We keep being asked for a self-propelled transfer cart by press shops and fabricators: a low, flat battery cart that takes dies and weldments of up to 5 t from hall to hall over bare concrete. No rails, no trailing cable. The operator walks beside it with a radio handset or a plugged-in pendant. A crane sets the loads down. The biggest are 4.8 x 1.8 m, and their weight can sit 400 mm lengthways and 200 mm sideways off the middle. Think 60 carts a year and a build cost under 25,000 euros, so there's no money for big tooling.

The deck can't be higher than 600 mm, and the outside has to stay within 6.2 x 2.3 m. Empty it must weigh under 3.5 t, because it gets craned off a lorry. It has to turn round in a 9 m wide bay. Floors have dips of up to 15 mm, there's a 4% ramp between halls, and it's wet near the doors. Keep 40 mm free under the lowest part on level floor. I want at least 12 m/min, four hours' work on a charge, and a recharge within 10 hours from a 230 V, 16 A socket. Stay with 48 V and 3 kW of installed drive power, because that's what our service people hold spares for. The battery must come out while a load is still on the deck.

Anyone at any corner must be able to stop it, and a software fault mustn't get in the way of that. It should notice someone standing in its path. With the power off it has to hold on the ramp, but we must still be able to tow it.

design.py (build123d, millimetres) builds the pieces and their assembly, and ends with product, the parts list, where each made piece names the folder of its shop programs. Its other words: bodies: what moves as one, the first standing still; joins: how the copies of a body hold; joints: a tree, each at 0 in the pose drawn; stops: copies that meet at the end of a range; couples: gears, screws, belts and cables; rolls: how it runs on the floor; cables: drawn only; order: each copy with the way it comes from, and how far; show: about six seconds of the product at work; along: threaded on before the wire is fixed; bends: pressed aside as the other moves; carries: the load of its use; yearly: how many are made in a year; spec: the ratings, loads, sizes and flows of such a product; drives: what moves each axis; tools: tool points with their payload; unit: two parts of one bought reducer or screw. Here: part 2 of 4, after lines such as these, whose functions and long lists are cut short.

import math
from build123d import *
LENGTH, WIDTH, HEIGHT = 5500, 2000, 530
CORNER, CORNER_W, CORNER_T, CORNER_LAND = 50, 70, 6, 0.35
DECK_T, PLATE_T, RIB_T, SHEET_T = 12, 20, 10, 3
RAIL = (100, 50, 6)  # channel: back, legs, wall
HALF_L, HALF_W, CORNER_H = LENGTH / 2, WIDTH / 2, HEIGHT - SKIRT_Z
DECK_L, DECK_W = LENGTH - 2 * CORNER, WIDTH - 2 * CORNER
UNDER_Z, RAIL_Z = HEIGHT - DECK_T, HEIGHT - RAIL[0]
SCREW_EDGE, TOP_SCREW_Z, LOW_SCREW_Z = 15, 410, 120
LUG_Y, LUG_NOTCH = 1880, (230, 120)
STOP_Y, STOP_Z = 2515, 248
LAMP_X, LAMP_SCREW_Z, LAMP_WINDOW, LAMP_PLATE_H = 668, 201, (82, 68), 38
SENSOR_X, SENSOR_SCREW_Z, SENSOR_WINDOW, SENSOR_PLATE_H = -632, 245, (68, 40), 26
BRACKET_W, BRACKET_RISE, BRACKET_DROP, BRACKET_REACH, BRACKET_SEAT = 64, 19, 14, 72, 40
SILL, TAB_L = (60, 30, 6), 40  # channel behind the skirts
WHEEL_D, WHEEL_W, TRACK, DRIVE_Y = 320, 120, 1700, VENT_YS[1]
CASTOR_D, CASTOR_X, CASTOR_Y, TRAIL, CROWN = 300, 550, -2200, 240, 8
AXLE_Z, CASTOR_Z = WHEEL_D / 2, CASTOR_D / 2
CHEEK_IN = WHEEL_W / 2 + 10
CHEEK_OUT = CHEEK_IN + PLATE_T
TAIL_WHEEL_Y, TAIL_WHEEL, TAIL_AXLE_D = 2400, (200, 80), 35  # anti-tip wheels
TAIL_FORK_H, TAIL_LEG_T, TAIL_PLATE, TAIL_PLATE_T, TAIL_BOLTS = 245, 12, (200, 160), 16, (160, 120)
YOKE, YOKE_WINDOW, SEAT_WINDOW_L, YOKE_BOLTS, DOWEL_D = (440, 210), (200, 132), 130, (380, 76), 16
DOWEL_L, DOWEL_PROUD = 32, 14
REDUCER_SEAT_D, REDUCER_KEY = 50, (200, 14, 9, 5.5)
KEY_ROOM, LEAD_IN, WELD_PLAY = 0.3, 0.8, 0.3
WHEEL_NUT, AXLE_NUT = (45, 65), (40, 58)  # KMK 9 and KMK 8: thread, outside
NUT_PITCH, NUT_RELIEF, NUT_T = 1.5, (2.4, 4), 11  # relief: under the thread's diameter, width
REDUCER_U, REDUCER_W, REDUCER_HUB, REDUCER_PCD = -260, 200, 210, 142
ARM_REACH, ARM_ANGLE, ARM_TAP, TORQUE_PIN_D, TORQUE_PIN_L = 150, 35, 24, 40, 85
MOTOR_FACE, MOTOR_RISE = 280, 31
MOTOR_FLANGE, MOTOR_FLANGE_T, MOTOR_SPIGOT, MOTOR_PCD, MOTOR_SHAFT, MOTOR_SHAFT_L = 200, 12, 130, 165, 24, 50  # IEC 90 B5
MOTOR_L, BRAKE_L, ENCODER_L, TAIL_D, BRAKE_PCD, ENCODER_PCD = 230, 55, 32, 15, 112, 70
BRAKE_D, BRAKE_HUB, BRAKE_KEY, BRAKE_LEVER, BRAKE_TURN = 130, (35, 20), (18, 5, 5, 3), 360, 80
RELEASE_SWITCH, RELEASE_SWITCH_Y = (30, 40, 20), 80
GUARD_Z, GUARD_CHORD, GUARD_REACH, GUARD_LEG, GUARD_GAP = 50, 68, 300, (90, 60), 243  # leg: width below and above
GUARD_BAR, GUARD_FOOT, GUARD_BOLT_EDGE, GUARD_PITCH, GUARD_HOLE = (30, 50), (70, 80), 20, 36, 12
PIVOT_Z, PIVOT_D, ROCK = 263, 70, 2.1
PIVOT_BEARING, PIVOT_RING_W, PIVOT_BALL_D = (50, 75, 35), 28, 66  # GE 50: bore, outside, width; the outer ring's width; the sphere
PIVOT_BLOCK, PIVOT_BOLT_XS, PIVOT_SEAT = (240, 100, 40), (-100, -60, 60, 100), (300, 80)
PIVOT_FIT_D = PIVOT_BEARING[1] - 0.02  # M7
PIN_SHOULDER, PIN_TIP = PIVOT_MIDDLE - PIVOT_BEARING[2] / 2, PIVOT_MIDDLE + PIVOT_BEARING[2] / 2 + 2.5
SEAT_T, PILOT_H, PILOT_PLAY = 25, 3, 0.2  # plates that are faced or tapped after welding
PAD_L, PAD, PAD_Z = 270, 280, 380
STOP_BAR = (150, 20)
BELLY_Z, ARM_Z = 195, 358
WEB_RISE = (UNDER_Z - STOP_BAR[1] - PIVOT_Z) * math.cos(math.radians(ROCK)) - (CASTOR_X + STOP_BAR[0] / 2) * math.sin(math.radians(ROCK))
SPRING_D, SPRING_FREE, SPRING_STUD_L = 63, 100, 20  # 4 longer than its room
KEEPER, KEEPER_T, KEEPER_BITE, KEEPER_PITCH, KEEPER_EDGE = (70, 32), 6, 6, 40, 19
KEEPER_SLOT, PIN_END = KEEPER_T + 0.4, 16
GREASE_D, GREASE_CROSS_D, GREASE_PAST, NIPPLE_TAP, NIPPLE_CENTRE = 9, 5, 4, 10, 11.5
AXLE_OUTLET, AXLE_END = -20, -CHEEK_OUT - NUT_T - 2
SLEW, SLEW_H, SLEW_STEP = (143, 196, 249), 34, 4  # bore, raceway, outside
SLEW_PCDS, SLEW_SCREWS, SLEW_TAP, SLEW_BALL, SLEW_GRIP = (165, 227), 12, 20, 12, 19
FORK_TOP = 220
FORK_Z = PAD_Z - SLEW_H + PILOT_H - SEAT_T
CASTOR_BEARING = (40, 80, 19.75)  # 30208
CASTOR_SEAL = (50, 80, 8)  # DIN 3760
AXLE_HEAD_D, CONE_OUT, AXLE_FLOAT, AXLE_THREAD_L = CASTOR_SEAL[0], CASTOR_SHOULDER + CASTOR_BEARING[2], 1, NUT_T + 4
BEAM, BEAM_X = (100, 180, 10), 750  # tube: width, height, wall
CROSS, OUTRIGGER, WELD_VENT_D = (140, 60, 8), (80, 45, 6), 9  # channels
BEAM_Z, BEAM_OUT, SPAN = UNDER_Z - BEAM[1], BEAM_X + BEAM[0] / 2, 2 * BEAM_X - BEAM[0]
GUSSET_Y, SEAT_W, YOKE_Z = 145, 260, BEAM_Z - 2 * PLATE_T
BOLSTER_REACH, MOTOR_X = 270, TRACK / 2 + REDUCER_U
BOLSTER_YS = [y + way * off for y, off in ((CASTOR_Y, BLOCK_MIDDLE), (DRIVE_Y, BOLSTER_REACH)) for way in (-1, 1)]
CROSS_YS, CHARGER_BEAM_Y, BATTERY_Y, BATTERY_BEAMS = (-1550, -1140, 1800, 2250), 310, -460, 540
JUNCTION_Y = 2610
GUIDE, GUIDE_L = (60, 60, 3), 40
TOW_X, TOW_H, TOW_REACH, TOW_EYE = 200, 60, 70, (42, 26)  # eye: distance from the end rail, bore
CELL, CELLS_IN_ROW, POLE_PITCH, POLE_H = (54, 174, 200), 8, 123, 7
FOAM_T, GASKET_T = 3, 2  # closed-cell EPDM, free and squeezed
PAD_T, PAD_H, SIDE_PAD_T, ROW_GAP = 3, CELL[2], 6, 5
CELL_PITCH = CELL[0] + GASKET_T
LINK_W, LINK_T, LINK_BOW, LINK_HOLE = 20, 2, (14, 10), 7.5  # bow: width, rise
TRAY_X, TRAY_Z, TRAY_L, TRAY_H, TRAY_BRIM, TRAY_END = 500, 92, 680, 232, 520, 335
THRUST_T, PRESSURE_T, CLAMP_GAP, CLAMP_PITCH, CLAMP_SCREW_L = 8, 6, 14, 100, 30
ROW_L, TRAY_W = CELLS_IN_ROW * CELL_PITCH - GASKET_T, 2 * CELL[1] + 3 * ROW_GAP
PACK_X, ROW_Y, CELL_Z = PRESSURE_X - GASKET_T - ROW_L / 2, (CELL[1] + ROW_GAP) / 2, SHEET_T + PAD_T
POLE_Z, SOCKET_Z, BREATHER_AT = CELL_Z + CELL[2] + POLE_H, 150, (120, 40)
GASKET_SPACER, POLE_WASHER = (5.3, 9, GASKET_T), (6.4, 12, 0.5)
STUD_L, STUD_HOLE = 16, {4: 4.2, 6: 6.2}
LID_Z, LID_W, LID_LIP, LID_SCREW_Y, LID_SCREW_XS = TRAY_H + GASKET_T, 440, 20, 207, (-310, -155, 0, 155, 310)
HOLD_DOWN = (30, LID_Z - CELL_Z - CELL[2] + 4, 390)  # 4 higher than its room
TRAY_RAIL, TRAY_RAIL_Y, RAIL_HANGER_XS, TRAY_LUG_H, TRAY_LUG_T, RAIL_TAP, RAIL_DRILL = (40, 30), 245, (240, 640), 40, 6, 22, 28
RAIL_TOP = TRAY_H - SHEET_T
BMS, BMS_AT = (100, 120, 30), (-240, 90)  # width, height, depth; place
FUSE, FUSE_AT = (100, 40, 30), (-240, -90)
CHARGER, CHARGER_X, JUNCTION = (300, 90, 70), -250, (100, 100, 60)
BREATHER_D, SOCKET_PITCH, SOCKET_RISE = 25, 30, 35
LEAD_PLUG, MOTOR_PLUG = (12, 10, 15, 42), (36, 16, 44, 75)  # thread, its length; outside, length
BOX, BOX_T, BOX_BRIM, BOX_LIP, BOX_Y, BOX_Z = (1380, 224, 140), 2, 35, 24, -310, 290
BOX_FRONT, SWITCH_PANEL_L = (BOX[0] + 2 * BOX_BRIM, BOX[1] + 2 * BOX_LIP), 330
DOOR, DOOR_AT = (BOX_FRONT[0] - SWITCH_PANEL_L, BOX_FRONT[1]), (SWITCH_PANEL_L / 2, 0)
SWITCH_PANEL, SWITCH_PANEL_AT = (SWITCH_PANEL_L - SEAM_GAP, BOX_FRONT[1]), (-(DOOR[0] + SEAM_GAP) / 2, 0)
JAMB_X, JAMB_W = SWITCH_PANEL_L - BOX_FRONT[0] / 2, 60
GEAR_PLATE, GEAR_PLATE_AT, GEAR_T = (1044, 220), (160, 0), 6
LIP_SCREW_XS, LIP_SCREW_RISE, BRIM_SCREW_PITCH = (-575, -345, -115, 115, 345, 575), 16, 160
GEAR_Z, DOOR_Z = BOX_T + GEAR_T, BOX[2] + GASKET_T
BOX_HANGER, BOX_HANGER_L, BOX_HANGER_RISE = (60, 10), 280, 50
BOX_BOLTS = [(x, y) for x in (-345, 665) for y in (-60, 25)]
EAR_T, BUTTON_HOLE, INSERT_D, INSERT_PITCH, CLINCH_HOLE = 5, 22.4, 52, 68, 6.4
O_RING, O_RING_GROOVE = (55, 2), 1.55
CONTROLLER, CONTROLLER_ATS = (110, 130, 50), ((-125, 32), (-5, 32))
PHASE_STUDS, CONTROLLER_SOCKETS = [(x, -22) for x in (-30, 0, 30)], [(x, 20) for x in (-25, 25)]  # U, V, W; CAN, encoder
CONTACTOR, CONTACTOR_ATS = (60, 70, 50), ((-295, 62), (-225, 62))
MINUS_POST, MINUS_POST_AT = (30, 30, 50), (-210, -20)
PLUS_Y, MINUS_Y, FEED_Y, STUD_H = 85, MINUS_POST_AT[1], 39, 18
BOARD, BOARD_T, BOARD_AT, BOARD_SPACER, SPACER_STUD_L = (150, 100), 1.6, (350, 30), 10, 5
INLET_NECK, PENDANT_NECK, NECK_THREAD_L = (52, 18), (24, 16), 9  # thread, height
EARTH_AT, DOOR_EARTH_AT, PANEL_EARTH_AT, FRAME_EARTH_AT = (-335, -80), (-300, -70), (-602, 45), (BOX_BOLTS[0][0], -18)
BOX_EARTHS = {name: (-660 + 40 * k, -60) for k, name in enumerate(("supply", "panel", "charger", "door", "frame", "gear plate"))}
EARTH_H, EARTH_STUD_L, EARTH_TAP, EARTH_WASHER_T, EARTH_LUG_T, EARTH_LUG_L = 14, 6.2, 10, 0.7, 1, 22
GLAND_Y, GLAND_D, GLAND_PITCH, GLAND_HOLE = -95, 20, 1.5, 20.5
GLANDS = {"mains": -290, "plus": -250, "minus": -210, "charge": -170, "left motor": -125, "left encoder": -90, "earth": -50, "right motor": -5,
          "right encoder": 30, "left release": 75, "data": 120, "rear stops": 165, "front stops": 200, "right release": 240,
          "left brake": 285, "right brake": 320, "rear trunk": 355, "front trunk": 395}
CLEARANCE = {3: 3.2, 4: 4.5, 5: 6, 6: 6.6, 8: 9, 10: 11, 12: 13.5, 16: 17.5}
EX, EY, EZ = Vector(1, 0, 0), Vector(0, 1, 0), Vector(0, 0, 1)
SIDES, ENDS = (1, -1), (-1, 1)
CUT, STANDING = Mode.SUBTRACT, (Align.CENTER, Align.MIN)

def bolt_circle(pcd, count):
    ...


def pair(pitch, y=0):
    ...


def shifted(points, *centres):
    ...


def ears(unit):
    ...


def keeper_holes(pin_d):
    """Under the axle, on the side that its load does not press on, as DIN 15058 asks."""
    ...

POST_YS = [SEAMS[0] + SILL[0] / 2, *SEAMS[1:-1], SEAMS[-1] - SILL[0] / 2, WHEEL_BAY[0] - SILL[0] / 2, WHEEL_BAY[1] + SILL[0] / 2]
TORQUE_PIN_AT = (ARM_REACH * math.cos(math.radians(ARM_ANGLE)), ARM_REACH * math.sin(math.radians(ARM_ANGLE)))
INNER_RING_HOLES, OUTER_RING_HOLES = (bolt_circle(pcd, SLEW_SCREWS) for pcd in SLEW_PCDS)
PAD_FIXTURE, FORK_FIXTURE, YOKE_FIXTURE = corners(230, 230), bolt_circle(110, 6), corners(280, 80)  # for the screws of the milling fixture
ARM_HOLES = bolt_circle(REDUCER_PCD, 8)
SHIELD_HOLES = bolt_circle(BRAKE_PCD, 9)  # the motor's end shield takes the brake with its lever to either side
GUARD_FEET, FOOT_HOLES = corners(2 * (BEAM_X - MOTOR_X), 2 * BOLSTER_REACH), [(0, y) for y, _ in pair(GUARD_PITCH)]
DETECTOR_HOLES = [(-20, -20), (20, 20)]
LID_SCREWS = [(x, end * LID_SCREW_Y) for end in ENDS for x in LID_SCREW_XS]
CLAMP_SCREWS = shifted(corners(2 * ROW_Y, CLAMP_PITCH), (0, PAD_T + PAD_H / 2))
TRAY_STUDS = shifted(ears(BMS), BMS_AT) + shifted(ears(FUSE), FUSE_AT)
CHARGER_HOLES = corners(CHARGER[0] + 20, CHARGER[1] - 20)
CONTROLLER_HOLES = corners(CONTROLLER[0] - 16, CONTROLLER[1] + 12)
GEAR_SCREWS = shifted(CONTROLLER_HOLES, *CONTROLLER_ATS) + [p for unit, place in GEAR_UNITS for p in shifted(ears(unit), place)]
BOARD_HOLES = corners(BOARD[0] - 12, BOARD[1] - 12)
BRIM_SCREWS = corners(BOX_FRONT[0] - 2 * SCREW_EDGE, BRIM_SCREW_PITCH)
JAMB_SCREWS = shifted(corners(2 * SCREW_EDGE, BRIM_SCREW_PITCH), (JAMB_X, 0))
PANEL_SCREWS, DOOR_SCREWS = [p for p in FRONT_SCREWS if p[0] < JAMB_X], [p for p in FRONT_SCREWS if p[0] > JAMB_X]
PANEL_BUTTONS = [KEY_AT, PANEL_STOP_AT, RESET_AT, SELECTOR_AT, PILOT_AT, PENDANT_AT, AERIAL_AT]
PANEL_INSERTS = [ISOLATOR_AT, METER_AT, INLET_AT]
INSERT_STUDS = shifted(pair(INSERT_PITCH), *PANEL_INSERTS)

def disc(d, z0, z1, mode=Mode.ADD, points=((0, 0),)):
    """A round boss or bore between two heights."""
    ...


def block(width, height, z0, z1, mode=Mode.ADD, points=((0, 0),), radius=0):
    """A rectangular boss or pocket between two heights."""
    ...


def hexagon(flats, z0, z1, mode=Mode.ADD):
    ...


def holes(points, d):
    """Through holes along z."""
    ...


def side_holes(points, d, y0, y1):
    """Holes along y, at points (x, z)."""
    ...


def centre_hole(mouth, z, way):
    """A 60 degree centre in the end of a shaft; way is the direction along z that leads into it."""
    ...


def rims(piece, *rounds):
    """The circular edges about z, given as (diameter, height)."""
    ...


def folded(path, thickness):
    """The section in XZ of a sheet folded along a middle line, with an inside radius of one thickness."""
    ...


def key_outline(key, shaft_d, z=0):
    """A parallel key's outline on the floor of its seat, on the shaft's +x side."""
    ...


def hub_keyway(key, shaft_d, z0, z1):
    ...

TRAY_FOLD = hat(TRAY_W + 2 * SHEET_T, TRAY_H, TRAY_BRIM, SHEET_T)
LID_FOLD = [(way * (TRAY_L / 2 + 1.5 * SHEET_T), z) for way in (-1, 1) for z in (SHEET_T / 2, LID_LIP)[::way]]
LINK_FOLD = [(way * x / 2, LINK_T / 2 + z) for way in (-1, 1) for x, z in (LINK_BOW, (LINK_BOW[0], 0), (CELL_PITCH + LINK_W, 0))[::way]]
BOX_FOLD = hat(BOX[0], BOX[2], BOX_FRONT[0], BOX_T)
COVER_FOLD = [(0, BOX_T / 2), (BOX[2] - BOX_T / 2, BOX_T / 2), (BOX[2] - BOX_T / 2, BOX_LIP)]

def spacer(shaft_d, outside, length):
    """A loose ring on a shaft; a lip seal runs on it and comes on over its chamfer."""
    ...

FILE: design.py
def make_guard_runner():
    """Lies lower than the reducer beside it, and hangs from the frame. With a wheel's 37 kN on one runner it bears 200 MPa."""
    top, (below, above) = BEAM_Z - PLATE_T - GUARD_Z, (GUARD_REACH - width for width in GUARD_LEG)
    with BuildPart() as runner:
        with BuildSketch() as outline:
            Rectangle(2 * GUARD_REACH, top, align=STANDING)
            Polygon((-below, GUARD_CHORD), (below, GUARD_CHORD), (above, top), (-above, top), align=None, mode=CUT)
            fillet(outline.vertices().group_by(Axis.Y)[1], 50)
        extrude(amount=PLATE_T / 2, both=True)
    return runner.part


def make_guard_bar():
    """Joins the runners' ends."""
    half = GUARD_GAP / 2 + PLATE_T
    with BuildPart() as bar:
        block(*GUARD_BAR, -half, half)
    return bar.part


def make_guard_foot():
    """Its origin lies between its bolts."""
    with BuildPart() as foot:
        block(*GUARD_FOOT, 0, PLATE_T, points=[(GUARD_BOLT_EDGE - GUARD_FOOT[0] / 2, 0)], radius=5)
        holes(FOOT_HOLES, GUARD_HOLE)
    return foot.part


def make_key(key, shaft_d):
    with BuildPart() as piece:
        extrude(key_outline(key, shaft_d), key[2])
    return piece.part


def make_ring(bore, outside, width):
    """The outside of a bearing or a lip seal."""
    with BuildPart() as ring:
        disc(outside, 0, width)
        Hole(bore / 2)
        chamfer(ring.edges().filter_by(GeomType.CIRCLE), LEAD_IN)
    return ring.part


def raceway(bearing, play):
    """Half the section of what the rollers sweep: a sphere's belt at the drives, a cone in the castors."""
    bore, outside, width = bearing
    r = (bore + outside) / 4 - play
    with BuildSketch(Plane.XZ) as section:
        if bearing == CASTOR_BEARING:
            Polygon((0, 0), (r + 1, 0), (r + 6, width), (0, width), align=None)
        else:
            Rectangle(outside, width, align=(Align.MIN, Align.MIN))
            with Locations((0, width / 2)):
                Circle(r + 4, mode=Mode.INTERSECT)
    return section.sketch


def make_inner_ring(bearing):
    with BuildPart() as ring:
        add(make_ring(*bearing))
        revolve(raceway(bearing, 0.02), Axis.Z, mode=Mode.INTERSECT)
    return ring.part


def make_outer_ring(bearing):
    with BuildPart() as ring:
        add(make_ring(*bearing))
        revolve(raceway(bearing, 0), Axis.Z, mode=CUT)
    return ring.part


def make_grooved_ring(bearing):
    """An outer ring with a lubrication groove and three holes, W33."""
    _, outside, width = bearing
    with BuildPart() as ring:
        add(make_outer_ring(bearing))
        with BuildSketch(Plane.XZ), Locations((outside / 2, width / 2)):
            Rectangle(2, 5.5)
        revolve(axis=Axis.Z, mode=CUT)
        with Locations((0, 0, width / 2)), PolarLocations(outside / 2, 3, 60):
            Cylinder(3 / 2, width, rotation=(0, 90, 0), mode=CUT)
    return ring.part


def make_lock_nut(thread, outside):
    with BuildPart() as nut:
        disc(outside, 0, NUT_T)
        chamfer(rims(nut, (outside, NUT_T)), 2)
        Hole(thread / 2)
        with PolarLocations(outside / 2, 4):
            Box(5, 6, 2 * NUT_T, mode=CUT)
    return nut.part


def sockets(plug, *places):
    """The threaded necks that such plugs screw onto."""
    with Locations(*places):
        Cylinder(plug[0] / 2, plug[1], align=(Align.CENTER, Align.CENTER, Align.MIN))


def make_plug(plug):
    """A round plug with a coupling ring; its pins and key are left out"""
    thread, thread_l, outside, length = plug
    with BuildPart() as body:
        disc(outside, 0, 1.5 * thread_l)
        disc(thread, thread_l, length)
        disc(thread, 0, thread_l, CUT)
        chamfer(rims(body, (thread, length)), thread / 6)
    return body.part


OUTPUT_D, OUTPUT_GEAR, INPUT_D, MOTOR_KEY = 70, (185, 60), 70, (40, 8, 7, 4)
INPUT_L = MOTOR_FACE - OUTPUT_GEAR[0] / 2 - 0.1
INPUT_PLANE = Plane((-MOTOR_FACE, MOTOR_RISE, 0), x_dir=-EZ, z_dir=EX)


def make_reducer():
    """Helical-bevel case, size 77: the output along z, the motor's flange toward -x."""
    with BuildPart() as case:
        block(314, 288, 6 - REDUCER_W / 2, REDUCER_W / 2 - 6, points=[(-45, 36)], radius=55)
        disc(REDUCER_PCD + 30, -REDUCER_W / 2, REDUCER_W / 2)
        for d, length, mode in ((MOTOR_FLANGE, 15, Mode.ADD), (MOTOR_SPIGOT + 6, 90, Mode.ADD), (MOTOR_SPIGOT, 4, CUT), (INPUT_D + 0.1, INPUT_L + 0.1, CUT)):
            with BuildSketch(INPUT_PLANE):
                Circle(d / 2)
            extrude(amount=length, mode=mode)
        with BuildSketch(INPUT_PLANE):
            with Locations(*bolt_circle(MOTOR_PCD, 4)):
                Circle(10 / 2)
        extrude(amount=15, mode=CUT)
        with BuildSketch(Plane.YZ.offset(108)):  # breather and drain plug
            with Locations((110, 0), (-40, 0)):
                RegularPolygon(10, 6)
        extrude(amount=14)
        Hole(OUTPUT_D / 2 + 0.05)
        Cylinder(OUTPUT_GEAR[0] / 2 + 1, OUTPUT_GEAR[1] + 0.2, mode=CUT)
        for way in (-1, 1):
            disc(12, way * REDUCER_W / 2, way * (REDUCER_W / 2 - ARM_TAP), CUT, ARM_HOLES)
    return case.part


def make_reducer_output():
    with BuildPart() as hub:
        disc(OUTPUT_D, -REDUCER_HUB / 2, REDUCER_HUB / 2)
        Cylinder(OUTPUT_GEAR[0] / 2, OUTPUT_GEAR[1])
        Hole(REDUCER_SEAT_D / 2)
        hub_keyway(REDUCER_KEY, REDUCER_SEAT_D, -REDUCER_HUB / 2, REDUCER_HUB / 2)
    return hub.part


def make_reducer_input():
    with BuildPart() as pinion:
        disc(INPUT_D, 5, INPUT_L)
        disc(MOTOR_SHAFT, 5, MOTOR_SHAFT_L, CUT)
        hub_keyway(MOTOR_KEY, MOTOR_SHAFT, 5, MOTOR_SHAFT_L)
    return pinion.part


TERMINAL_Y, TERMINAL_Z = 102, -170
MOTOR_SOCKET, BRAKE_SOCKET, ENCODER_SOCKET = Pos(0, TERMINAL_Y, TERMINAL_Z) * Rot(180, 0, 0), Pos(48, 0, BRAKE_L), Pos(18, 0, ENCODER_L)
RELEASE_SOCKET = Pos(0, RELEASE_SWITCH_Y, BRAKE_L)


def make_motor():
    """Flange face on z = 0, the terminal box toward +y."""
    with BuildPart() as motor:
        disc(MOTOR_FLANGE, -MOTOR_FLANGE_T, 0)
        disc(MOTOR_SPIGOT - 0.02, 0, 3.5)
        disc(134, -MOTOR_L, 0)
        fins = range(-30, 31, 15)
        block(4, 156, 20 - MOTOR_L, -45, points=[(k, 0) for k in fins])
        block(156, 4, 20 - MOTOR_L, -45, points=[(0, k) for k in fins])
        block(80, 72, TERMINAL_Z, TERMINAL_Z + 80, points=[(0, TERMINAL_Y - 13)], radius=5)
        sockets(MOTOR_PLUG, MOTOR_SOCKET)
        disc(MOTOR_SHAFT + 1.1, -MOTOR_L, 3.5, CUT)
        disc(77, 39.5 - MOTOR_L, -39.5, CUT)
        disc(CLEARANCE[10], -MOTOR_FLANGE_T, 0, CUT, bolt_circle(MOTOR_PCD, 4))
        disc(6, -MOTOR_L, 14 - MOTOR_L, CUT, SHIELD_HOLES)
    return motor.part


def tail_section():
    """The end of the rotor's tail has a flat that drives the encoder."""
    with BuildSketch() as section:
        Circle(TAIL_D / 2)
        with Locations((TAIL_D - 1.5, 0)):
            Rectangle(TAIL_D, TAIL_D, mode=CUT)
    return section.sketch


def make_motor_rotor():
    with BuildPart() as rotor:
        disc(MOTOR_SHAFT, 0, MOTOR_SHAFT_L)
        disc(MOTOR_SHAFT + 1, -MOTOR_L, 0)
        disc(76, 40 - MOTOR_L, -40)
        disc(TAIL_D, -MOTOR_L - BRAKE_L, 0)
        extrude(key_outline(BRAKE_KEY, TAIL_D, -MOTOR_L - BRAKE_HUB[1] / 2), BRAKE_KEY[2])
        extrude(tail_section(), 6 - MOTOR_L - BRAKE_L - ENCODER_L)
        extrude(key_outline(MOTOR_KEY, MOTOR_SHAFT, 27), MOTOR_KEY[2])
    return rotor.part


def make_brake():
    """Its lever latches the brake open for towing; the knob lies 55 inside the skirt, where a hand reaches it under the sill.

    As the lever leaves its rest it opens the switch at its root, and with it both channels of the stop loop.
    """
    with BuildPart() as brake:
        disc(BRAKE_D, 0, BRAKE_L)
        chamfer(rims(brake, (BRAKE_D, BRAKE_L)), 2)
        with BuildSketch(Plane.XY.offset(24)):  # yoke of the hand release
            Circle(BRAKE_D / 2 + 5)
            Rectangle(2 * BRAKE_D, BRAKE_D, align=STANDING, mode=Mode.INTERSECT)
        extrude(amount=16)
        for d, length in ((10, BRAKE_LEVER - BRAKE_D / 2), (20, 30)):
            with Locations((0, BRAKE_LEVER - length / 2, 32)):
                Cylinder(d / 2, length, rotation=(90, 0, 0))
        block(*RELEASE_SWITCH[:2], BRAKE_L - RELEASE_SWITCH[2], BRAKE_L, points=[(0, RELEASE_SWITCH_Y)], radius=3)
        sockets(LEAD_PLUG, BRAKE_SOCKET, RELEASE_SOCKET)
        disc(97, 0, 12.3, CUT)
        disc(BRAKE_HUB[0] + 2, 0, BRAKE_HUB[1] + 0.3, CUT)
        Hole(TAIL_D / 2 + 2)
        holes(bolt_circle(BRAKE_PCD, 3), CLEARANCE[6])
        disc(4, BRAKE_L - 8, BRAKE_L, CUT, bolt_circle(ENCODER_PCD, 2))
    return brake.part


def make_brake_disc():
    """A steel hub, keyed to the rotor (72 MPa); the lined disc floats on the hub's splines, and is drawn as one with it"""
    with BuildPart() as hub:
        disc(BRAKE_HUB[0], 0.3, BRAKE_HUB[1])
        disc(95, 0.3, 12)
        Hole(TAIL_D / 2)
        hub_keyway(BRAKE_KEY, TAIL_D, 0, BRAKE_HUB[1])  # DIN 6885
    return hub.part


def make_encoder():
    with BuildPart() as encoder:
        disc(58, 0, ENCODER_L)
        block(16, ENCODER_PCD + 12, 0, EAR_T, radius=4)
        sockets(LEAD_PLUG, ENCODER_SOCKET)
        disc(24.1, 0, ENCODER_L - 4, CUT)
        holes(bolt_circle(ENCODER_PCD, 2), CLEARANCE[4])
    return encoder.part


def make_encoder_hub():
    with BuildPart() as hub:
        disc(24, 0.3, ENCODER_L - 4.3)
        extrude(tail_section(), ENCODER_L, mode=CUT)
    return hub.part


# ---- Rocker and castors

def make_rocker_web():
    """The trail puts 1.3 times a castor's load on one web, whose arm then bears 130 MPa."""
    belly, under, tip = BELLY_Z - PIVOT_Z, ARM_Z - PIVOT_Z, CASTOR_X + PAD_L / 2
    with BuildPart() as web:
        with BuildSketch() as outline:
            Polygon((0, belly), (80, belly), (300, under), (tip, under), (tip, WEB_RISE), (0, WEB_RISE), align=None)
            mirror(about=Plane.YZ)
            fillet([v for v in outline.vertices() if abs(v.X) > 1], 25)
        extrude(amount=PLATE_T)
        Hole((PIVOT_D + WELD_PLAY) / 2)
    return web.part


def make_swivel_pad():
    """The recess, milled after welding, seats and centres the slewing bearing's outer ring."""
    with BuildPart() as pad:
        block(PAD_L, PAD, -PILOT_H, SEAT_T - PILOT_H)
        disc(SLEW[2] + PILOT_PLAY, -PILOT_H, 0, CUT)
        holes(OUTER_RING_HOLES, CLEARANCE[10])
        holes(PAD_FIXTURE, CLEARANCE[6])
        Hole(16 / 2)
    return pad.part


def make_rocker_rib():
    with BuildPart() as rib:
        block(PAD, 150, -RIB_T / 2, RIB_T / 2)
    return rib.part


def make_pivot_block():
    """Bolted under a bolster once it is pushed home along the pin, so that the rocker has no end play; z = 0 faces the rocker."""
    length, height, width = PIVOT_BLOCK
    with BuildPart() as housing:
        block(length, height, 0, width)
        Hole(PIVOT_BALL_D / 2)
        disc(PIVOT_FIT_D, 0, PIVOT_RING_W, CUT)
        chamfer(rims(housing, (PIVOT_BEARING[1], 0)), 1)
        side_holes([(x, width / 2) for x in PIVOT_BOLT_XS], CLEARANCE[16], -height, height)
    return housing.part


def make_pivot_inner():
    bore, _, width = PIVOT_BEARING
    with BuildPart() as ring:
        Sphere(PIVOT_BALL_D / 2 - 0.03)
        Cylinder(PIVOT_BALL_D, width, mode=Mode.INTERSECT)
        Hole(bore / 2)
    return ring.part


def make_pivot_outer():
    with BuildPart() as ring:
        Cylinder(PIVOT_BEARING[1] / 2, PIVOT_RING_W)
        chamfer(ring.edges().filter_by(GeomType.CIRCLE), LEAD_IN)
        Sphere(PIVOT_BALL_D / 2, mode=CUT)
    return ring.part


def make_rocker_spring():
    """Drawn at its free length."""
    with BuildPart() as spring:
        disc(SPRING_D, 0, SPRING_FREE)
        fillet(rims(spring, (SPRING_D, SPRING_FREE)), 5)
        disc(16, -SPRING_STUD_L, 0)
    return spring.part


def keeper_slot(pin_d, z, play):
    block(pin_d, 2 * KEEPER_BITE, z - play, z + KEEPER_SLOT + play, CUT, [(0, pin_d / 2)])


def grease_way(pin_d, mouth, outlet):
    """From a nipple, M10 x 1, in the pin's end to a cross hole."""
    way = math.copysign(1, outlet - mouth)
    disc(GREASE_D, mouth, outlet + GREASE_PAST * way, CUT)
    disc(10, mouth, mouth + NIPPLE_TAP * way, CUT)
    centre_hole(NIPPLE_CENTRE, mouth, way)
    side_holes([(0, outlet)], GREASE_CROSS_D, 0, pin_d)


def make_rocker_pin():
    """Welded through both webs; the spherical bearings on its ends take up what the welds pull."""
    journal = PIVOT_BEARING[0] - 0.02  # g6
    with BuildPart() as pin:
        disc(PIVOT_D, -PIN_SHOULDER, PIN_SHOULDER)
        disc(journal, -PIN_TIP, PIN_TIP)
        chamfer(rims(pin, *[(d, way * z) for d, z in ((PIVOT_D, PIN_SHOULDER), (journal, PIN_TIP)) for way in (-1, 1)]), 2)
    return pin.part


def make_fork_top():
    """Faced after welding, round a pilot for the slewing bearing's inner ring."""
    with BuildPart() as top:
        block(FORK_TOP, FORK_TOP, PILOT_H - SEAT_T, 0, radius=40)
        disc(SLEW[0] - PILOT_PLAY, 0, PILOT_H)
        holes(INNER_RING_HOLES, 10)
        holes(FORK_FIXTURE, CLEARANCE[6])
    return top.part


def fork_leg(bore):
    """Bored singly, with play for the welding jig: the axle stands still, and the load keeps it at the top of its holes."""
    top, half, boss = FORK_Z - CASTOR_Z, FORK_TOP / 2 - 20, 55
    with BuildPart() as leg:
        with BuildSketch() as outline:
            Polygon((-half - TRAIL, top), (-half - TRAIL, top - 40), (-boss, -boss), (boss, -boss), (boss, boss), (half - TRAIL, top), align=None)
            fillet(outline.vertices().sort_by(Axis.Y)[:3], 40)
        extrude(amount=PLATE_T / 2, both=True)
        Hole(bore / 2)
        chamfer(rims(leg, (bore, PLATE_T / 2)), 1)
        holes(keeper_holes(AXLE_HEAD_D), 8)
    return leg.part


def make_fork_leg():
    return fork_leg(AXLE_HEAD_D + WELD_PLAY)


def make_nut_leg():
    return fork_leg(CASTOR_BEARING[0] + WELD_PLAY)


def make_castor_axle():
    """Its nut draws shoulder, cones and spacer toward one leg, and so sets the bearings' play whatever the fork's width."""
    d, slip, head, relief = CASTOR_BEARING[0], 0.02, CHEEK_OUT + PIN_END, AXLE_END + AXLE_THREAD_L
    with BuildPart() as axle:
        disc(AXLE_HEAD_D - slip, CONE_OUT, head)
        disc(d - slip, relief + NUT_RELIEF[1], CONE_OUT)  # g6: the cones stand still and slide on
        disc(AXLE_NUT[0] - NUT_RELIEF[0], relief, relief + NUT_RELIEF[1])
        disc(AXLE_NUT[0] - slip, AXLE_END, relief)  # M40 x 1.5 for a KMK 8 nut
        chamfer(rims(axle, (AXLE_NUT[0], AXLE_END), (AXLE_HEAD_D, CONE_OUT), (AXLE_HEAD_D, head)), 1)
        keeper_slot(AXLE_HEAD_D, CHEEK_OUT, AXLE_FLOAT)
        grease_way(d, AXLE_END, AXLE_OUTLET)
    return axle.part


def make_castor_spacer():
    return spacer(CASTOR_BEARING[0], CASTOR_SEAL[0], CHEEK_IN - CONE_OUT)


def make_keeper_plate():
    with BuildPart() as keeper:
        block(*KEEPER, 0, KEEPER_T, points=[(0, KEEPER[1] / 2)], radius=4)
        holes(pair(KEEPER_PITCH, KEEPER_EDGE), CLEARANCE[8])
    return keeper.part


def make_slewing_inner():
    with BuildPart() as ring:
        disc(SLEW[1] - 0.1, 0, SLEW_H - SLEW_STEP)
        disc(SLEW[1] + SLEW_BALL, (SLEW_H - SLEW_BALL) / 2, (SLEW_H + SLEW_BALL) / 2)  # the row of balls
        Hole(SLEW[0] / 2)
        chamfer(rims(ring, (SLEW[0], 0)), LEAD_IN)
        holes(INNER_RING_HOLES, CLEARANCE[10])
        disc(17.5, SLEW_GRIP, SLEW_H, CUT, INNER_RING_HOLES)
    return ring.part


def make_slewing_outer():
    race = SLEW_BALL + 0.1
    with BuildPart() as ring:
        disc(SLEW[2], SLEW_STEP, SLEW_H)
        chamfer(rims(ring, (SLEW[2], SLEW_H)), LEAD_IN)
        Hole(SLEW[1] / 2)
        disc(SLEW[1] + race, (SLEW_H - race) / 2, (SLEW_H + race) / 2, CUT)
        disc(10, SLEW_H - SLEW_TAP, SLEW_H, CUT, OUTER_RING_HOLES)
    return ring.part


def make_grease_nipple():
    with BuildPart() as nipple:
        disc(10, -6, 0)
        hexagon(11, 0, 4)
        disc(5, 4, 8)
        disc(6.5, 8, 12)
        chamfer(rims(nipple, (6.5, 12)), 1.5)
        Hole(1)
    return nipple.part


# ---- Battery

def make_battery_tray():
    with BuildPart() as tray:
        extrude(Rot(0, 0, 90) * folded(TRAY_FOLD, SHEET_T), TRAY_L / 2, both=True)
        holes(LID_SCREWS, CLINCH_HOLE)
        holes(TRAY_STUDS, STUD_HOLE[4])
    return tray.part


def tray_section(height):
    """The inside of the trough, up to this height."""
    with BuildSketch() as outline:
        Rectangle(TRAY_W, height, align=STANDING)
        fillet(outline.vertices().group_by(Axis.Y)[0], SHEET_T)
    return outline.sketch


def make_tray_wall():
    with BuildPart() as wall:
        extrude(tray_section(TRAY_H - SHEET_T), THRUST_T)
        holes(CLAMP_SCREWS, 8)
    return wall.part


def make_pressure_plate():
    """Stands back while the cells go in; four screws then squeeze the pads of both rows, with about 1.7 kN a row."""
    height = LID_Z - SHEET_T - 1
    with BuildPart() as plate:
        block(TRAY_W - 2, height, 0, PRESSURE_T, points=[(0, height / 2)], radius=5)
    return plate.part


def make_tray_lug():
    """Under the brim, against the rail's end; its origin is the bolt."""
    wall, top = TRAY_W / 2 + SHEET_T - TRAY_RAIL_Y, TRAY_RAIL[1] / 2
    with BuildPart() as lug:
        block(TRAY_RAIL[0] / 2 - wall, TRAY_LUG_H, -TRAY_LUG_T / 2, TRAY_LUG_T / 2, points=[((wall + TRAY_RAIL[0] / 2) / 2, top - TRAY_LUG_H / 2)], radius=4)
        Hole(CLEARANCE[10] / 2)
    return lug.part


def make_tray_partition():
    """Parts the cells from the fuse and the management unit."""
    with BuildPart() as partition:
        extrude(tray_section(PAD_H), THRUST_T)
    return partition.part


def make_socket_wall():
    with BuildPart() as wall:
        extrude(tray_section(TRAY_H - SHEET_T), SHEET_T)
        holes([(0, SOCKET_Z - SHEET_T)], INSERT_D + 0.5)
        holes(pair(INSERT_PITCH, SOCKET_Z - SHEET_T), STUD_HOLE[4])
        holes(shifted([BREATHER_AT], (0, SOCKET_Z - SHEET_T)), BREATHER_D)
    return wall.part


def make_tray_lid():
    """Built upside down. Its ends are folded over the tray's, which keeps them flat on the gasket."""
    with BuildPart() as lid:
        extrude(folded(LID_FOLD, SHEET_T), LID_W / 2, both=True)
        holes(LID_SCREWS, CLEARANCE[5])
    return lid.part


def make_lid_gasket():
    with BuildPart() as gasket:
        block(TRAY_L, LID_W, 0, FOAM_T, radius=5)
        block(2 * TRAY_END - 26, TRAY_W, 0, FOAM_T, CUT, radius=5)
        holes(LID_SCREWS, GASKET_SPACER[1])
    return gasket.part


def barbed_neck(wall):
    """The neck of a rubber plug, with a barb behind the wall."""
    disc(BREATHER_D, -wall, 0)
    with Locations((0, 0, -wall - 2)):
        Cone(BREATHER_D / 2 - 1, BREATHER_D / 2 + 0.8, 4)


def make_breather():
    with BuildPart() as breather:
        barbed_neck(SHEET_T)
        disc(BREATHER_D + 7, 0, 6)
        chamfer(rims(breather, (BREATHER_D + 7, 6)), 2)
    return breather.part


def make_floor_pad():
    with BuildPart() as pad:
        block(ROW_L, TRAY_W - 2 * SHEET_T, 0, PAD_T)
    return pad.part


def make_side_pad():
    with BuildPart() as pad:
        block(ROW_L - FOAM_T + GASKET_T, PAD_H, -SIDE_PAD_T / 2, SIDE_PAD_T / 2)
    return pad.part


def make_end_pad():
    with BuildPart() as pad:
        block(TRAY_W - 2 * ROW_GAP, PAD_H, -FOAM_T / 2, FOAM_T / 2)
    return pad.part


def make_cell_pad():
    """Insulates two cans from each other, and takes up their tolerance and swelling."""
    with BuildPart() as pad:
        block(CELL[1] - 2 * FOAM_T, PAD_H, 0, FOAM_T)
    return pad.part


def make_hold_down():
    """A foam strip under the lid, on the inner shoulders of both rows of cells; it presses with about 250 N."""
    with BuildPart() as strip:
        block(*HOLD_DOWN[:2], 0, HOLD_DOWN[2])
    return strip.part


POLES = [(0, way * POLE_PITCH / 2) for way in (-1, 1)]


def make_cell():
    top = CELL[2] + POLE_H
    with BuildPart() as cell:
        block(*CELL[:2], 0, CELL[2], radius=3)
        disc(16, CELL[2], top, points=POLES)
        disc(6, top - 10, top, CUT, POLES)
        disc(20, CELL[2] - 1, CELL[2], CUT)  # safety vent
    return cell.part


def make_cell_link():
    """Its bow gives way as the cells breathe, and spares their poles."""
    with BuildPart() as link:
        extrude(folded(LINK_FOLD, LINK_T), LINK_W / 2, both=True)
        holes(pair(CELL_PITCH), LINK_HOLE)
    return link.part


LUG_REACH = 32


def make_cable_lug():
    with BuildPart() as lug:
        block(24, 16, 0, LINK_T, points=[(-4, 0)], radius=3)
        block(18, 11, 0, 11, points=[(9 - LUG_REACH, 0)], radius=2)
        Hole(CLEARANCE[6] / 2)
    return lug.part


def unit_case(unit):
    """The case of a bought unit, on a foot with two screw ears."""
    width, height, depth = unit
    block(width, height, 0, depth, radius=4)
    block(22, height + 24, 0, EAR_T, radius=4)
    holes(ears(unit), CLEARANCE[4])


def studs(unit, points):
    """M8 power terminals with their nuts."""
    disc(14, unit[2], unit[2] + 6, points=points)
    disc(8, unit[2], unit[2] + STUD_H, points=points)


PACK_STUDS = pair(70)


def make_battery_manager():
    with BuildPart() as manager:
        unit_case(BMS)
        block(40, 3, BMS[2], BMS[2] + 8, points=[(0, y) for y in range(-48, 49, 12)])
        studs(BMS, PACK_STUDS)
    return manager.part


def make_main_fuse():
    with BuildPart() as fuse:
        unit_case(FUSE)
        block(36, 22, FUSE[2], FUSE[2] + 10, radius=3)
        studs(FUSE, PACK_STUDS)
    return fuse.part


INSERT_DEPTH, BUTTON_DEPTH = 36, 32


def insert_case():
    """A round body behind a panel, on a flange with an O-ring's groove and two holes."""
    bore, cord = O_RING
    block(INSERT_PITCH + 14, INSERT_D + 12, 0, EAR_T, radius=8)
    disc(bore + 2.7 * cord, 0, O_RING_GROOVE, CUT)
    disc(bore, 0, O_RING_GROOVE)
    disc(INSERT_D, -INSERT_DEPTH, 0)
    holes(pair(INSERT_PITCH), CLEARANCE[4])


PLUG_D, PLUG_L = 40, 60


def make_battery_socket():
    with BuildPart() as socket:
        insert_case()
        disc(PLUG_D, -20, EAR_T, CUT)
        block(6, 6, -20, EAR_T, CUT, [(0, PLUG_D / 2)])
    return socket.part


def make_battery_plug():
    with BuildPart() as plug:
        disc(PLUG_D, -19, EAR_T)
        block(5.6, 5.6, -19, EAR_T, points=[(0, PLUG_D / 2)])
        disc(50, EAR_T, PLUG_L)
        chamfer(rims(plug, (50, PLUG_L)), 4)
    return plug.part


def make_charger():
    width, height, depth = CHARGER
    with BuildPart() as charger:
        block(width + 40, height, 0, EAR_T, radius=4)
        block(width, height, 0, depth, radius=6)
        block(3, height - 10, depth, depth + 15, points=[(x, 0) for x in range(-135, 136, 18)])
        holes(CHARGER_HOLES, CLEARANCE[6])
    return charger.part


JUNCTION_SOCKETS = [Pos(way * JUNCTION[0] / 2, k * SOCKET_PITCH, SOCKET_RISE) * Rot(0, 90 * way, 0) for way in (-1, 1) for k in (-1, 0, 1)]


def make_junction_box():
    with BuildPart() as box:
        unit_case(JUNCTION)
        chamfer(box.edges().group_by(Axis.Z)[-1], 2)
        sockets(LEAD_PLUG, *JUNCTION_SOCKETS)
    return box.part


# ---- Control box

def make_control_box():
    with BuildPart() as box:
        extrude(folded(BOX_FOLD, BOX_T), BOX[1] / 2, both=True)
        holes(BRIM_SCREWS, CLINCH_HOLE)
        holes(BOX_EARTHS.values(), STUD_HOLE[6])
        holes(BOX_BOLTS, CLEARANCE[6])
        holes([(x, GLAND_Y) for x in GLANDS.values()], GLAND_HOLE)
    return box.part


def make_box_cover():
    """Roof and floor of the box. The lip runs on past the brims, so that the gasket's seat is closed at the corners."""
    with BuildPart() as cover:
        extrude(folded(COVER_FOLD, BOX_T), BOX_FRONT[0] / 2, both=True)
        with Locations(*[(BOX[2], x, LIP_SCREW_RISE) for x in LIP_SCREW_XS]):
            Cylinder(CLINCH_HOLE / 2, 2 * BOX_T, rotation=(0, 90, 0), mode=CUT)
    return cover.part


def make_gear_plate():
    """Carries the switchgear and spreads the controllers' heat."""
    with BuildPart() as plate:
        block(*GEAR_PLATE, 0, GEAR_T, points=[GEAR_PLATE_AT], radius=4)
        holes([*BOX_BOLTS, EARTH_AT], 6)
        holes(GEAR_SCREWS, 4)
        holes(shifted(BOARD_HOLES, BOARD_AT), 3)
        holes([(x, GLAND_Y) for x in GLANDS.values()], GLAND_D)  # M20 x 1.5, EN 60423
    return plate.part


def make_jamb():
    """Welded across the front of the box, flush with its lips; door and switch panel meet on it."""
    flare = 0.5  # it rests in the bends of the lips
    with BuildPart() as jamb:
        block(JAMB_W, BOX[1] + 2 * flare, -BOX_T, 0, points=[(JAMB_X, 0)])
        holes(JAMB_SCREWS, CLINCH_HOLE)
    return jamb.part

def make_switch_panel():
    """Carries all switches and sockets. It is fitted and wired on the bench, and screwed on like the door."""
    with BuildPart() as panel:
        block(*SWITCH_PANEL, -SHEET_T, 0, points=[SWITCH_PANEL_AT], radius=6)
        holes(PANEL_SCREWS, CLEARANCE[5])
        holes([PANEL_EARTH_AT], STUD_HOLE[6])
        holes(PANEL_BUTTONS, BUTTON_HOLE)  # IEC 60947-5-1, 22 mm
        holes(PANEL_INSERTS, INSERT_D + 0.5)
        holes(INSERT_STUDS, STUD_HOLE[4])
    return panel.part


def make_door():
    """A plain cover: only its earth wire goes with it."""
    with BuildPart() as door:
        block(*DOOR, 0, SHEET_T, points=[DOOR_AT], radius=6)
        holes(DOOR_SCREWS, CLEARANCE[5])
        holes([DOOR_EARTH_AT], STUD_HOLE[6])
    return door.part


def front_gasket(cover, place, screws):
    with BuildPart() as gasket:
        block(*cover, 0, FOAM_T, points=[place], radius=6)
        block(cover[0] - 2 * (BOX_BRIM - BOX_T), BOX[1] + 4 * BOX_T, 0, FOAM_T, CUT, [place], radius=3)
        holes(screws, GASKET_SPACER[1])
    return gasket.part


def make_door_gasket():
    return front_gasket(DOOR, DOOR_AT, DOOR_SCREWS)


def make_panel_gasket():
    return front_gasket(SWITCH_PANEL, SWITCH_PANEL_AT, PANEL_SCREWS)


def make_relay_board():
    with BuildPart() as board:
        block(*BOARD, 0, BOARD_T)
        holes(BOARD_HOLES, CLEARANCE[3])
    return board.part


def make_motor_controller():
    width, height, depth = CONTROLLER
    middle = CONTROLLER_ATS[0][1]
    with BuildPart() as controller:
        block(width, height + 24, 0, EAR_T, radius=4)
        block(width, height, 0, depth, radius=6)
        block(36, 14, depth, depth + STRIP_H, points=CONTROLLER_SOCKETS, radius=2)
        studs(CONTROLLER, [(0, PLUS_Y - middle), (0, MINUS_Y - middle), *PHASE_STUDS])
        holes(CONTROLLER_HOLES, CLEARANCE[4])
    return controller.part


def make_contactor():
    with BuildPart() as contactor:
        unit_case(CONTACTOR)
        studs(CONTACTOR, [(0, y - CONTACTOR_ATS[0][1]) for y in (PLUS_Y, FEED_Y)])
    return contactor.part


def make_minus_post():
    with BuildPart() as post:
        unit_case(MINUS_POST)
        studs(MINUS_POST, [(0, 0)])
    return post.part


STRIP_H, STRIP_EDGE = 8, 10


def make_module(unit):
    """A unit on the gear plate: a case with a plug-in terminal strip along two edges"""
    width, height, depth = unit
    with BuildPart() as module:
        unit_case(unit)
        block(width - 16, 12, depth, depth + STRIP_H, points=[(0, way * (height / 2 - STRIP_EDGE)) for way in (-1, 1)])
    return module.part


def button_body():
    """The threaded barrel and the bezel of a 22 mm panel device."""
    disc(22, -14, 0)
    disc(20, -BUTTON_DEPTH, -14)
    disc(29, 0, 6)


def make_stop_button():
    with BuildPart() as button:
        button_body()
        disc(20, 6, 18)
        disc(40, 18, 32)
        fillet(rims(button, (40, 32)), 7)
    return button.part


def make_key_switch():
    with BuildPart() as switch:
        button_body()
        disc(20, 6, 12)
        block(2.5, 20, 12, 32)
    return switch.part


def make_selector():
    with BuildPart() as switch:
        button_body()
        block(8, 26, 6, 22, radius=3)
    return switch.part


def make_pilot_lamp():
    with BuildPart() as lamp:
        button_body()
        disc(24, 6, 15)
        fillet(rims(lamp, (24, 15)), 6)
    return lamp.part


def make_reset_button():
    with BuildPart() as button:
        button_body()
        disc(22, 6, 12)
        fillet(rims(button, (22, 12)), 2)
    return button.part


def make_screw_cap(neck):
    """Closes a socket on the switch panel; z = 0 is the panel."""
    thread, top = neck
    with BuildPart() as cap:
        disc(thread + 6, top - NECK_THREAD_L, top + 4)
        chamfer(rims(cap, (thread + 6, top + 4)), 1.5)
        disc(thread, 0, top, CUT)
    return cap.part


def make_pendant_socket():
    with BuildPart() as socket:
        button_body()
        disc(PENDANT_NECK[0], 6, PENDANT_NECK[1])
        disc(19, 6, PENDANT_NECK[1], CUT)
        disc(1.5, 6, 13, points=bolt_circle(13, 10))
    return socket.part


def make_aerial():
    with BuildPart() as aerial:
        button_body()
        disc(46, 0, 18)
        fillet(rims(aerial, (46, 18)), 10)
    return aerial.part


def make_alarm_lamp():
    with BuildPart() as lamp:
        button_body()
        disc(30, 6, 12)
        disc(52, 12, 50)
        fillet(rims(lamp, (52, 50)), 8)
    return lamp.part


DETECTOR = (50, 50, 21)


def make_detector():
    """Its two lenses look toward -y."""
    with BuildPart() as detector:
        block(*DETECTOR[:2], 0, DETECTOR[2], radius=2)
        with Locations(*[(x, -DETECTOR[1] / 2, DETECTOR[2] / 2) for x in (-10, 10)]):
            Cylinder(7, 3, rotation=(90, 0, 0))
        holes(DETECTOR_HOLES, CLEARANCE[4])
    return detector.part


def make_isolator():
    with BuildPart() as isolator:
        insert_case()
        disc(46, EAR_T, 14)
        block(12, 46, 14, 32, radius=4)
    return isolator.part


def make_charge_meter():
    with BuildPart() as meter:
        insert_case()
        disc(56, EAR_T, 10)
        disc(48, 8, 10, CUT)
    return meter.part


def make_mains_inlet():
    with BuildPart() as inlet:
        insert_case()
        disc(INLET_NECK[0], EAR_T, INLET_NECK[1])
        disc(44, -10, INLET_NECK[1], CUT)
        disc(5, -10, 8, points=bolt_circle(20, 3))
    return inlet.part


GLAND_L = 28


def make_gland():
    with BuildPart() as gland:
        disc(GLAND_D, -9, 0)
        hexagon(24, 0, 5)
        disc(22, 5, GLAND_L)
        hexagon(24, 11, 22)
        Hole(6.6)
    return gland.part


def make_pillar(thread, flats, height, stud, tap=7):
    """A hexagon pillar with a stud below and a tapped hole above."""
    with BuildPart() as pillar:
        hexagon(flats, 0, height)
        disc(thread, -stud, 0)
        disc(thread, height - tap, height, CUT)
    return pillar.part


def make_earth_lug():
    """A ring tongue with its barrel toward +x."""
    with BuildPart() as lug:
        disc(12, 0, EARTH_LUG_T)
        block(EARTH_LUG_L, 6, 0, EARTH_LUG_T, points=[(EARTH_LUG_L / 2, 0)])
        block(10, 6, 0, 6, points=[(EARTH_LUG_L - 5, 0)])
        Hole(6.4 / 2)
    return lug.part


# ---- Fasteners

HEX_HEADS = {5: (8, 3.5), 6: (10, 4), 8: (13, 5.3), 10: (16, 6.4), 12: (18, 7.5), 16: (24, 10)}  # ISO 4017: flats, height
CAP_HEADS = {6: (10, 5), 10: (16, 8)}  # ISO 4762: diameter, key
NYLOCS = {4: (7, 3.2, 5), 6: (10, 5.2, 7)}  # ISO 10511: flats, height of the hexagon and of all
PAN_HEADS = {3: (5.6, 2.4), 4: (8, 3.1)}  # ISO 7045: diameter, height


def make_hex_screw(d, length):
    flats, height = HEX_HEADS[d]
    with BuildPart() as screw:
        hexagon(flats, 0, height)
        disc(d, -length, 0)
    return screw.part


def make_cap_screw(d, length):
    head, key = CAP_HEADS[d]
    with BuildPart() as screw:
        disc(head, 0, d)
        hexagon(key, d / 2, d, CUT)
        disc(d, -length, 0)
    return screw.part


def make_pan_screw(d, length):
    head, height = PAN_HEADS[d]
    with BuildPart() as screw:
        disc(head, 0, height)
        fillet(rims(screw, (head, height)), height / 2)
        block(d, d / 4, height / 2, height, CUT)
        block(d / 4, d, height / 2, height, CUT)
        disc(d, -length, 0)
    return screw.part


def make_nyloc(d):
    flats, body, height = NYLOCS[d]
    with BuildPart() as nut:
        hexagon(flats, 0, body)
        disc(flats - 0.5, body, height)
        Hole(d / 2)
    return nut.part


def make_weld_stud(d, length):
    with BuildPart() as stud:
        disc(d + 7, -0.3 * d, 0)
        disc(d, 0, length)
        chamfer(rims(stud, (d, length)), 0.5)
    return stud.part


def make_washer(bore, outside, thickness):
    with BuildPart() as washer:
        disc(outside, 0, thickness)
        Hole(bore / 2)
    return washer.part


def make_o_ring():
    bore, cord = O_RING
    with BuildPart() as ring:
        Torus((bore + cord) / 2, cord / 2)
    return ring.part


def make_toothed_washer():
    with BuildPart() as washer:
        disc(11, 0, EARTH_WASHER_T)
        Hole(6.4 / 2)
        with PolarLocations(5.5, 12):
            Box(2.4, 0.6, 4, mode=CUT)
    return washer.part


def make_dowel():
    with BuildPart() as dowel:
        disc(DOWEL_D, 0, DOWEL_L)
        chamfer(dowel.edges().filter_by(GeomType.CIRCLE), 1.6)
    return dowel.part


def make_clinch_nut():
    with BuildPart() as nut:
        disc(8.7, 0, 2)
        disc(CLINCH_HOLE, -0.9, 0)
        Hole(5 / 2)
    return nut.part


def make_panel_nut():
    with BuildPart() as nut:
        hexagon(27, 0, 5)
        Hole(22 / 2)
    return nut.part


# ---- Where the copies stand

def at(origin, z=EZ, x=EX):
    return Location(Plane(origin, x_dir=x, z_dir=z))


def laid(origin, along, legs):
    """For a section that runs along one direction, with its own y along another."""
    return at(origin, along, legs.cross(along))


def on(frames, points=((0, 0),), z=0, down=False):
    """Places at these points of each frame, at height z, upright or turned over about x."""
    return [frame * Location((x, y, z), (180 * down, 0, 0)) for frame in frames for x, y in points]


def both_ways(frames):
    """Each frame, and the same turned over."""
    return [place for frame in frames for place in (frame, frame * Rot(180, 0, 0))]


SKIRT_X, SKIRT_Y, CROSS_Z = HALF_W - SHEET_T, HALF_L - SHEET_T, UNDER_Z - CROSS[0] / 2
GUIDE_Z = UNDER_Z - CROSS[0] - GUIDE[1] / 2
BATTERY_BEAM_YS = [BATTERY_Y + end * BATTERY_BEAMS / 2 for end in ENDS]
GUIDE_XS, GUIDE_YS = (-400, 0, 400), (BATTERY_BEAM_YS[1], CHARGER_BEAM_Y)
HATCH_GUIDE = (BEAM_X, GUIDE_YS[0] + 80, BEAM_Z - GUIDE[1] / 2)
OUTRIGGER_YS = (*CROSS_YS, *BOLSTER_YS[:2], *BATTERY_BEAM_YS, CHARGER_BEAM_Y)
CORNERS = [(side, end) for side in SIDES for end in ENDS]
CELL_XS = [PACK_X + (k - (CELLS_IN_ROW - 1) / 2) * CELL_PITCH for k in range(CELLS_IN_ROW)]
INNER_POLE_Y, OUTER_POLE_Y = ROW_Y - POLE_PITCH / 2, ROW_Y + POLE_PITCH / 2
PACK_POLES = [(x, end * y) for end in ENDS for x in CELL_XS for y in (INNER_POLE_Y, OUTER_POLE_Y)]

# Frames of the groups: z runs outward along an axle, or out of a panel.
END_FACES = [at((0, end * SKIRT_Y, 0), EY * end, EX * -end) for end in ENDS]
STOPS = [at((side * HALF_W, end * STOP_Y, STOP_Z), EX * side, EY) for side, end in CORNERS]
LAMP_TAGS, SENSOR_TAGS = on(END_FACES, [(LAMP_X, LAMP_SCREW_Z)]), on(END_FACES, [(SENSOR_X, SENSOR_SCREW_Z)])
SHELF = at((0, BRACKET_RISE, -BRACKET_SEAT), EY)
LAMPS, SENSORS = [tag * SHELF for tag in LAMP_TAGS], [tag * SHELF for tag in SENSOR_TAGS]
DRIVES = [at((side * TRACK / 2, DRIVE_Y, AXLE_Z), EX * side, EY * side) for side in SIDES]
INWARD = [drive * Rot(0, 180, 0) for drive in DRIVES]
CHEEKS = [place for both in zip(DRIVES, INWARD) for place in both]
YOKES = [at((side * TRACK / 2, DRIVE_Y, YOKE_Z), EZ, EY * -side) for side in SIDES]
MOTORS = [at((side * MOTOR_X, DRIVE_Y - MOTOR_FACE, AXLE_Z + MOTOR_RISE), EY, -EX) for side in SIDES]
ARM_EYES = [at((side * (MOTOR_X + REDUCER_W / 2), DRIVE_Y + TORQUE_PIN_AT[0], AXLE_Z + TORQUE_PIN_AT[1]), EX * side, EY) for side in SIDES]
TAILS = on(MOTORS, z=-MOTOR_L, down=True)
BRAKES = [tail * Rot(0, 0, BRAKE_TURN * side) for tail, side in zip(TAILS, SIDES)]
GUARDS = [Pos(side * MOTOR_X, DRIVE_Y, 0) for side in SIDES]
TAIL_SEATS = [at((side * BEAM_X, TAIL_WHEEL_Y, BEAM_Z - SEAT_T), EZ, EY) for side in SIDES]
TAIL_AXLES = [at(seat.position - EZ * (TAIL_FORK_H - TAIL_WHEEL[0] / 2), EX, EY) for seat in TAIL_SEATS]
PIVOTS = [at((0, CASTOR_Y, PIVOT_Z), EY * end, EX * -end) for end in ENDS]
PIVOT_SEATS = [Pos(0, y, BEAM_Z - SEAT_T) for y in BOLSTER_YS[:2]]
SWIVELS = [Pos(side * CASTOR_X, CASTOR_Y, PAD_Z - SLEW_H) for side in SIDES]
CASTORS = [at((side * CASTOR_X, CASTOR_Y + TRAIL, CASTOR_Z), EX, EY) for side in SIDES]
CASTOR_AXLES = [castor * Rot(0, 0, 180) for castor in CASTORS]  # slot down
KEEPERS = on(CASTOR_AXLES, [(0, AXLE_HEAD_D / 2 - KEEPER_BITE)], CHEEK_OUT)
TRAY = at((TRAY_X, BATTERY_Y, TRAY_Z), EZ, -EX)
TRAY_WALL = TRAY * at((TRAY_END - THRUST_T, 0, SHEET_T), EX, EY)
RAIL_ENDS = [at((TRAY_X + TRAY_L / 2 - TRAY_LUG_T, BATTERY_Y + end * TRAY_RAIL_Y, TRAY_Z + RAIL_TOP - TRAY_RAIL[1] / 2), EX, EY) for end in ENDS]
SOCKET = TRAY * at((-TRAY_END, 0, SOCKET_Z), -EX, -EY)
CHARGER_FOOT = at((CHARGER_X, CHARGER_BEAM_Y - CROSS[1] / 2, CROSS_Z), -EY)
JUNCTIONS = [at((-BEAM_X, end * JUNCTION_Y, BEAM_Z), -EZ) for end in ENDS]
BOX_BACK = at((-BEAM_OUT - BOX_HANGER[1], BOX_Y, BOX_Z), -EX, -EY)
GEAR, PANEL = (BOX_BACK * Pos(0, 0, z) for z in (GEAR_Z, DOOR_Z + SHEET_T))
EARTHS = on([GEAR], [EARTH_AT]) + on([BOX_BACK], [FRAME_EARTH_AT], -BOX_HANGER[1], True)
EARTH_TOP = EARTH_WASHER_T + EARTH_H
EARTH_STACKS = on(EARTHS, z=EARTH_TOP + EARTH_LUG_T)
# The bare spots round the welded earth studs, and the one lug that each terminal takes
EARTH_SPOTS = on([PANEL], [DOOR_EARTH_AT, PANEL_EARTH_AT], -SHEET_T, True) + [BOX_BACK * Location((x, y, BOX_T), (0, 0, 90)) for x, y in BOX_EARTHS.values()]
EARTH_LUGS = [stud * Location((0, 0, EARTH_TOP), (0, 0, 180)) for stud in EARTHS] + on(EARTH_SPOTS, z=EARTH_WASHER_T)


def side_skirts(start, sides=SIDES):
    return [at((SKIRT_X if side > 0 else -HALF_W, start, 0), EX, EY) for side in sides]


def on_beams(ys):
    """Plates that stand across the cart on the main beams' outer faces."""
    return [at((side * BEAM_OUT, y, UNDER_Z), EY * -side, EX * side) for side in SIDES for y in ys]


PLACES = {
    "Deck": [Pos(0, 0, UNDER_Z)],
    "Side rail": [laid((side * HALF_W, 0, HEIGHT - RAIL[0] / 2), EY, EX * -side) for side in SIDES],
    "End rail": [laid((0, end * HALF_L, HEIGHT - RAIL[0] / 2), EX, EY * -end) for end in ENDS],
    "Corner post": [laid((side * (HALF_W - CORNER / 2), end * (HALF_L - CORNER / 2), HEIGHT - CORNER_H / 2), Vector(-side, -end, 0), EZ)
                    for side, end in CORNERS],
    "Corner cap": [at((side * DECK_W / 2, end * DECK_L / 2, HEIGHT - CORNER_T), EZ, EX * side if side == end else EY * end) for side, end in CORNERS],
    "Main beam": [laid((side * BEAM_X, 0, UNDER_Z - BEAM[1] / 2), EY, EZ) for side in SIDES],
    "Beam cap": [laid((side * BEAM_X, end * (DECK_L / 2 - 4), UNDER_Z - BEAM[1] / 2), EY * end, EZ) for side, end in CORNERS],
    "Bolster": [laid((0, y, UNDER_Z - BEAM[1] / 2), EX, EZ) for y in BOLSTER_YS[:2]],
    "Drive bolster": [laid((0, y, UNDER_Z - BEAM[1] / 2), EX, EZ) for y in BOLSTER_YS[2:]],
    "Cross beam": [laid((0, y - CROSS[1] / 2, CROSS_Z), EX, EY) for y in (*BATTERY_BEAM_YS, *CROSS_YS)],
    "Charger beam": [laid((0, CHARGER_BEAM_Y - CROSS[1] / 2, CROSS_Z), EX, EY)],
    "Outrigger": [laid((side * BEAM_OUT, y - OUTRIGGER[1] / 2, UNDER_Z - OUTRIGGER[0] / 2), EX * side, EY) for side in SIDES for y in OUTRIGGER_YS],
    "Lashing lug": on_beams([end * LUG_Y for end in ENDS]),
    "Lifting socket": [Pos(side * BEAM_X, end * LUG_Y, BEAM_Z) for side, end in CORNERS],
    "Tow gusset": [Pos(side * TOW_X, RAIL[2] - HALF_L, UNDER_Z) for side in SIDES],
    "Tow lug": [at((side * TOW_X, -HALF_L, UNDER_Z - TOW_H / 2), -EX, -EY) for side in SIDES],
    "Seat gusset": on_beams([DRIVE_Y + end * GUSSET_Y for end in ENDS]),
    "Drive seat": on(YOKES, z=PLATE_T),
    "Pivot seat": PIVOT_SEATS,
    "Tail seat": TAIL_SEATS,
    "Rocker stop": on(PIVOTS[:1], pair(2 * CASTOR_X, UNDER_Z - STOP_BAR[1] / 2 - PIVOT_Z)),
    "Tray rail": RAIL_ENDS,
    "Rail hanger": [Pos(x, y, UNDER_Z - CROSS[0]) for y in BATTERY_BEAM_YS for x in RAIL_HANGER_XS],
    "Side sill": [laid((-SKIRT_X, 0, LOW_SCREW_Z), EY, EX)],
    **dict.fromkeys(("Front sill", "Hatch sill", "Short sill"), [laid((SKIRT_X, 0, LOW_SCREW_Z), EY, -EX)]),
    "Rear sill": [laid((side * SKIRT_X, 0, LOW_SCREW_Z), EY, EX * -side) for side in SIDES],
    "End sill": [laid((0, end * SKIRT_Y, LOW_SCREW_Z), EX * -end, EY * -end) for end in ENDS],
    "Skirt post": [laid((side * SKIRT_X, y, RAIL_Z), EZ, EX * -side) for side in SIDES for y in POST_YS]
    + [laid((k * (DECK_W - SILL[0]) / 2, end * SKIRT_Y, RAIL_Z), EZ, EY * -end) for end in ENDS for k in (-1, 0, 1)],
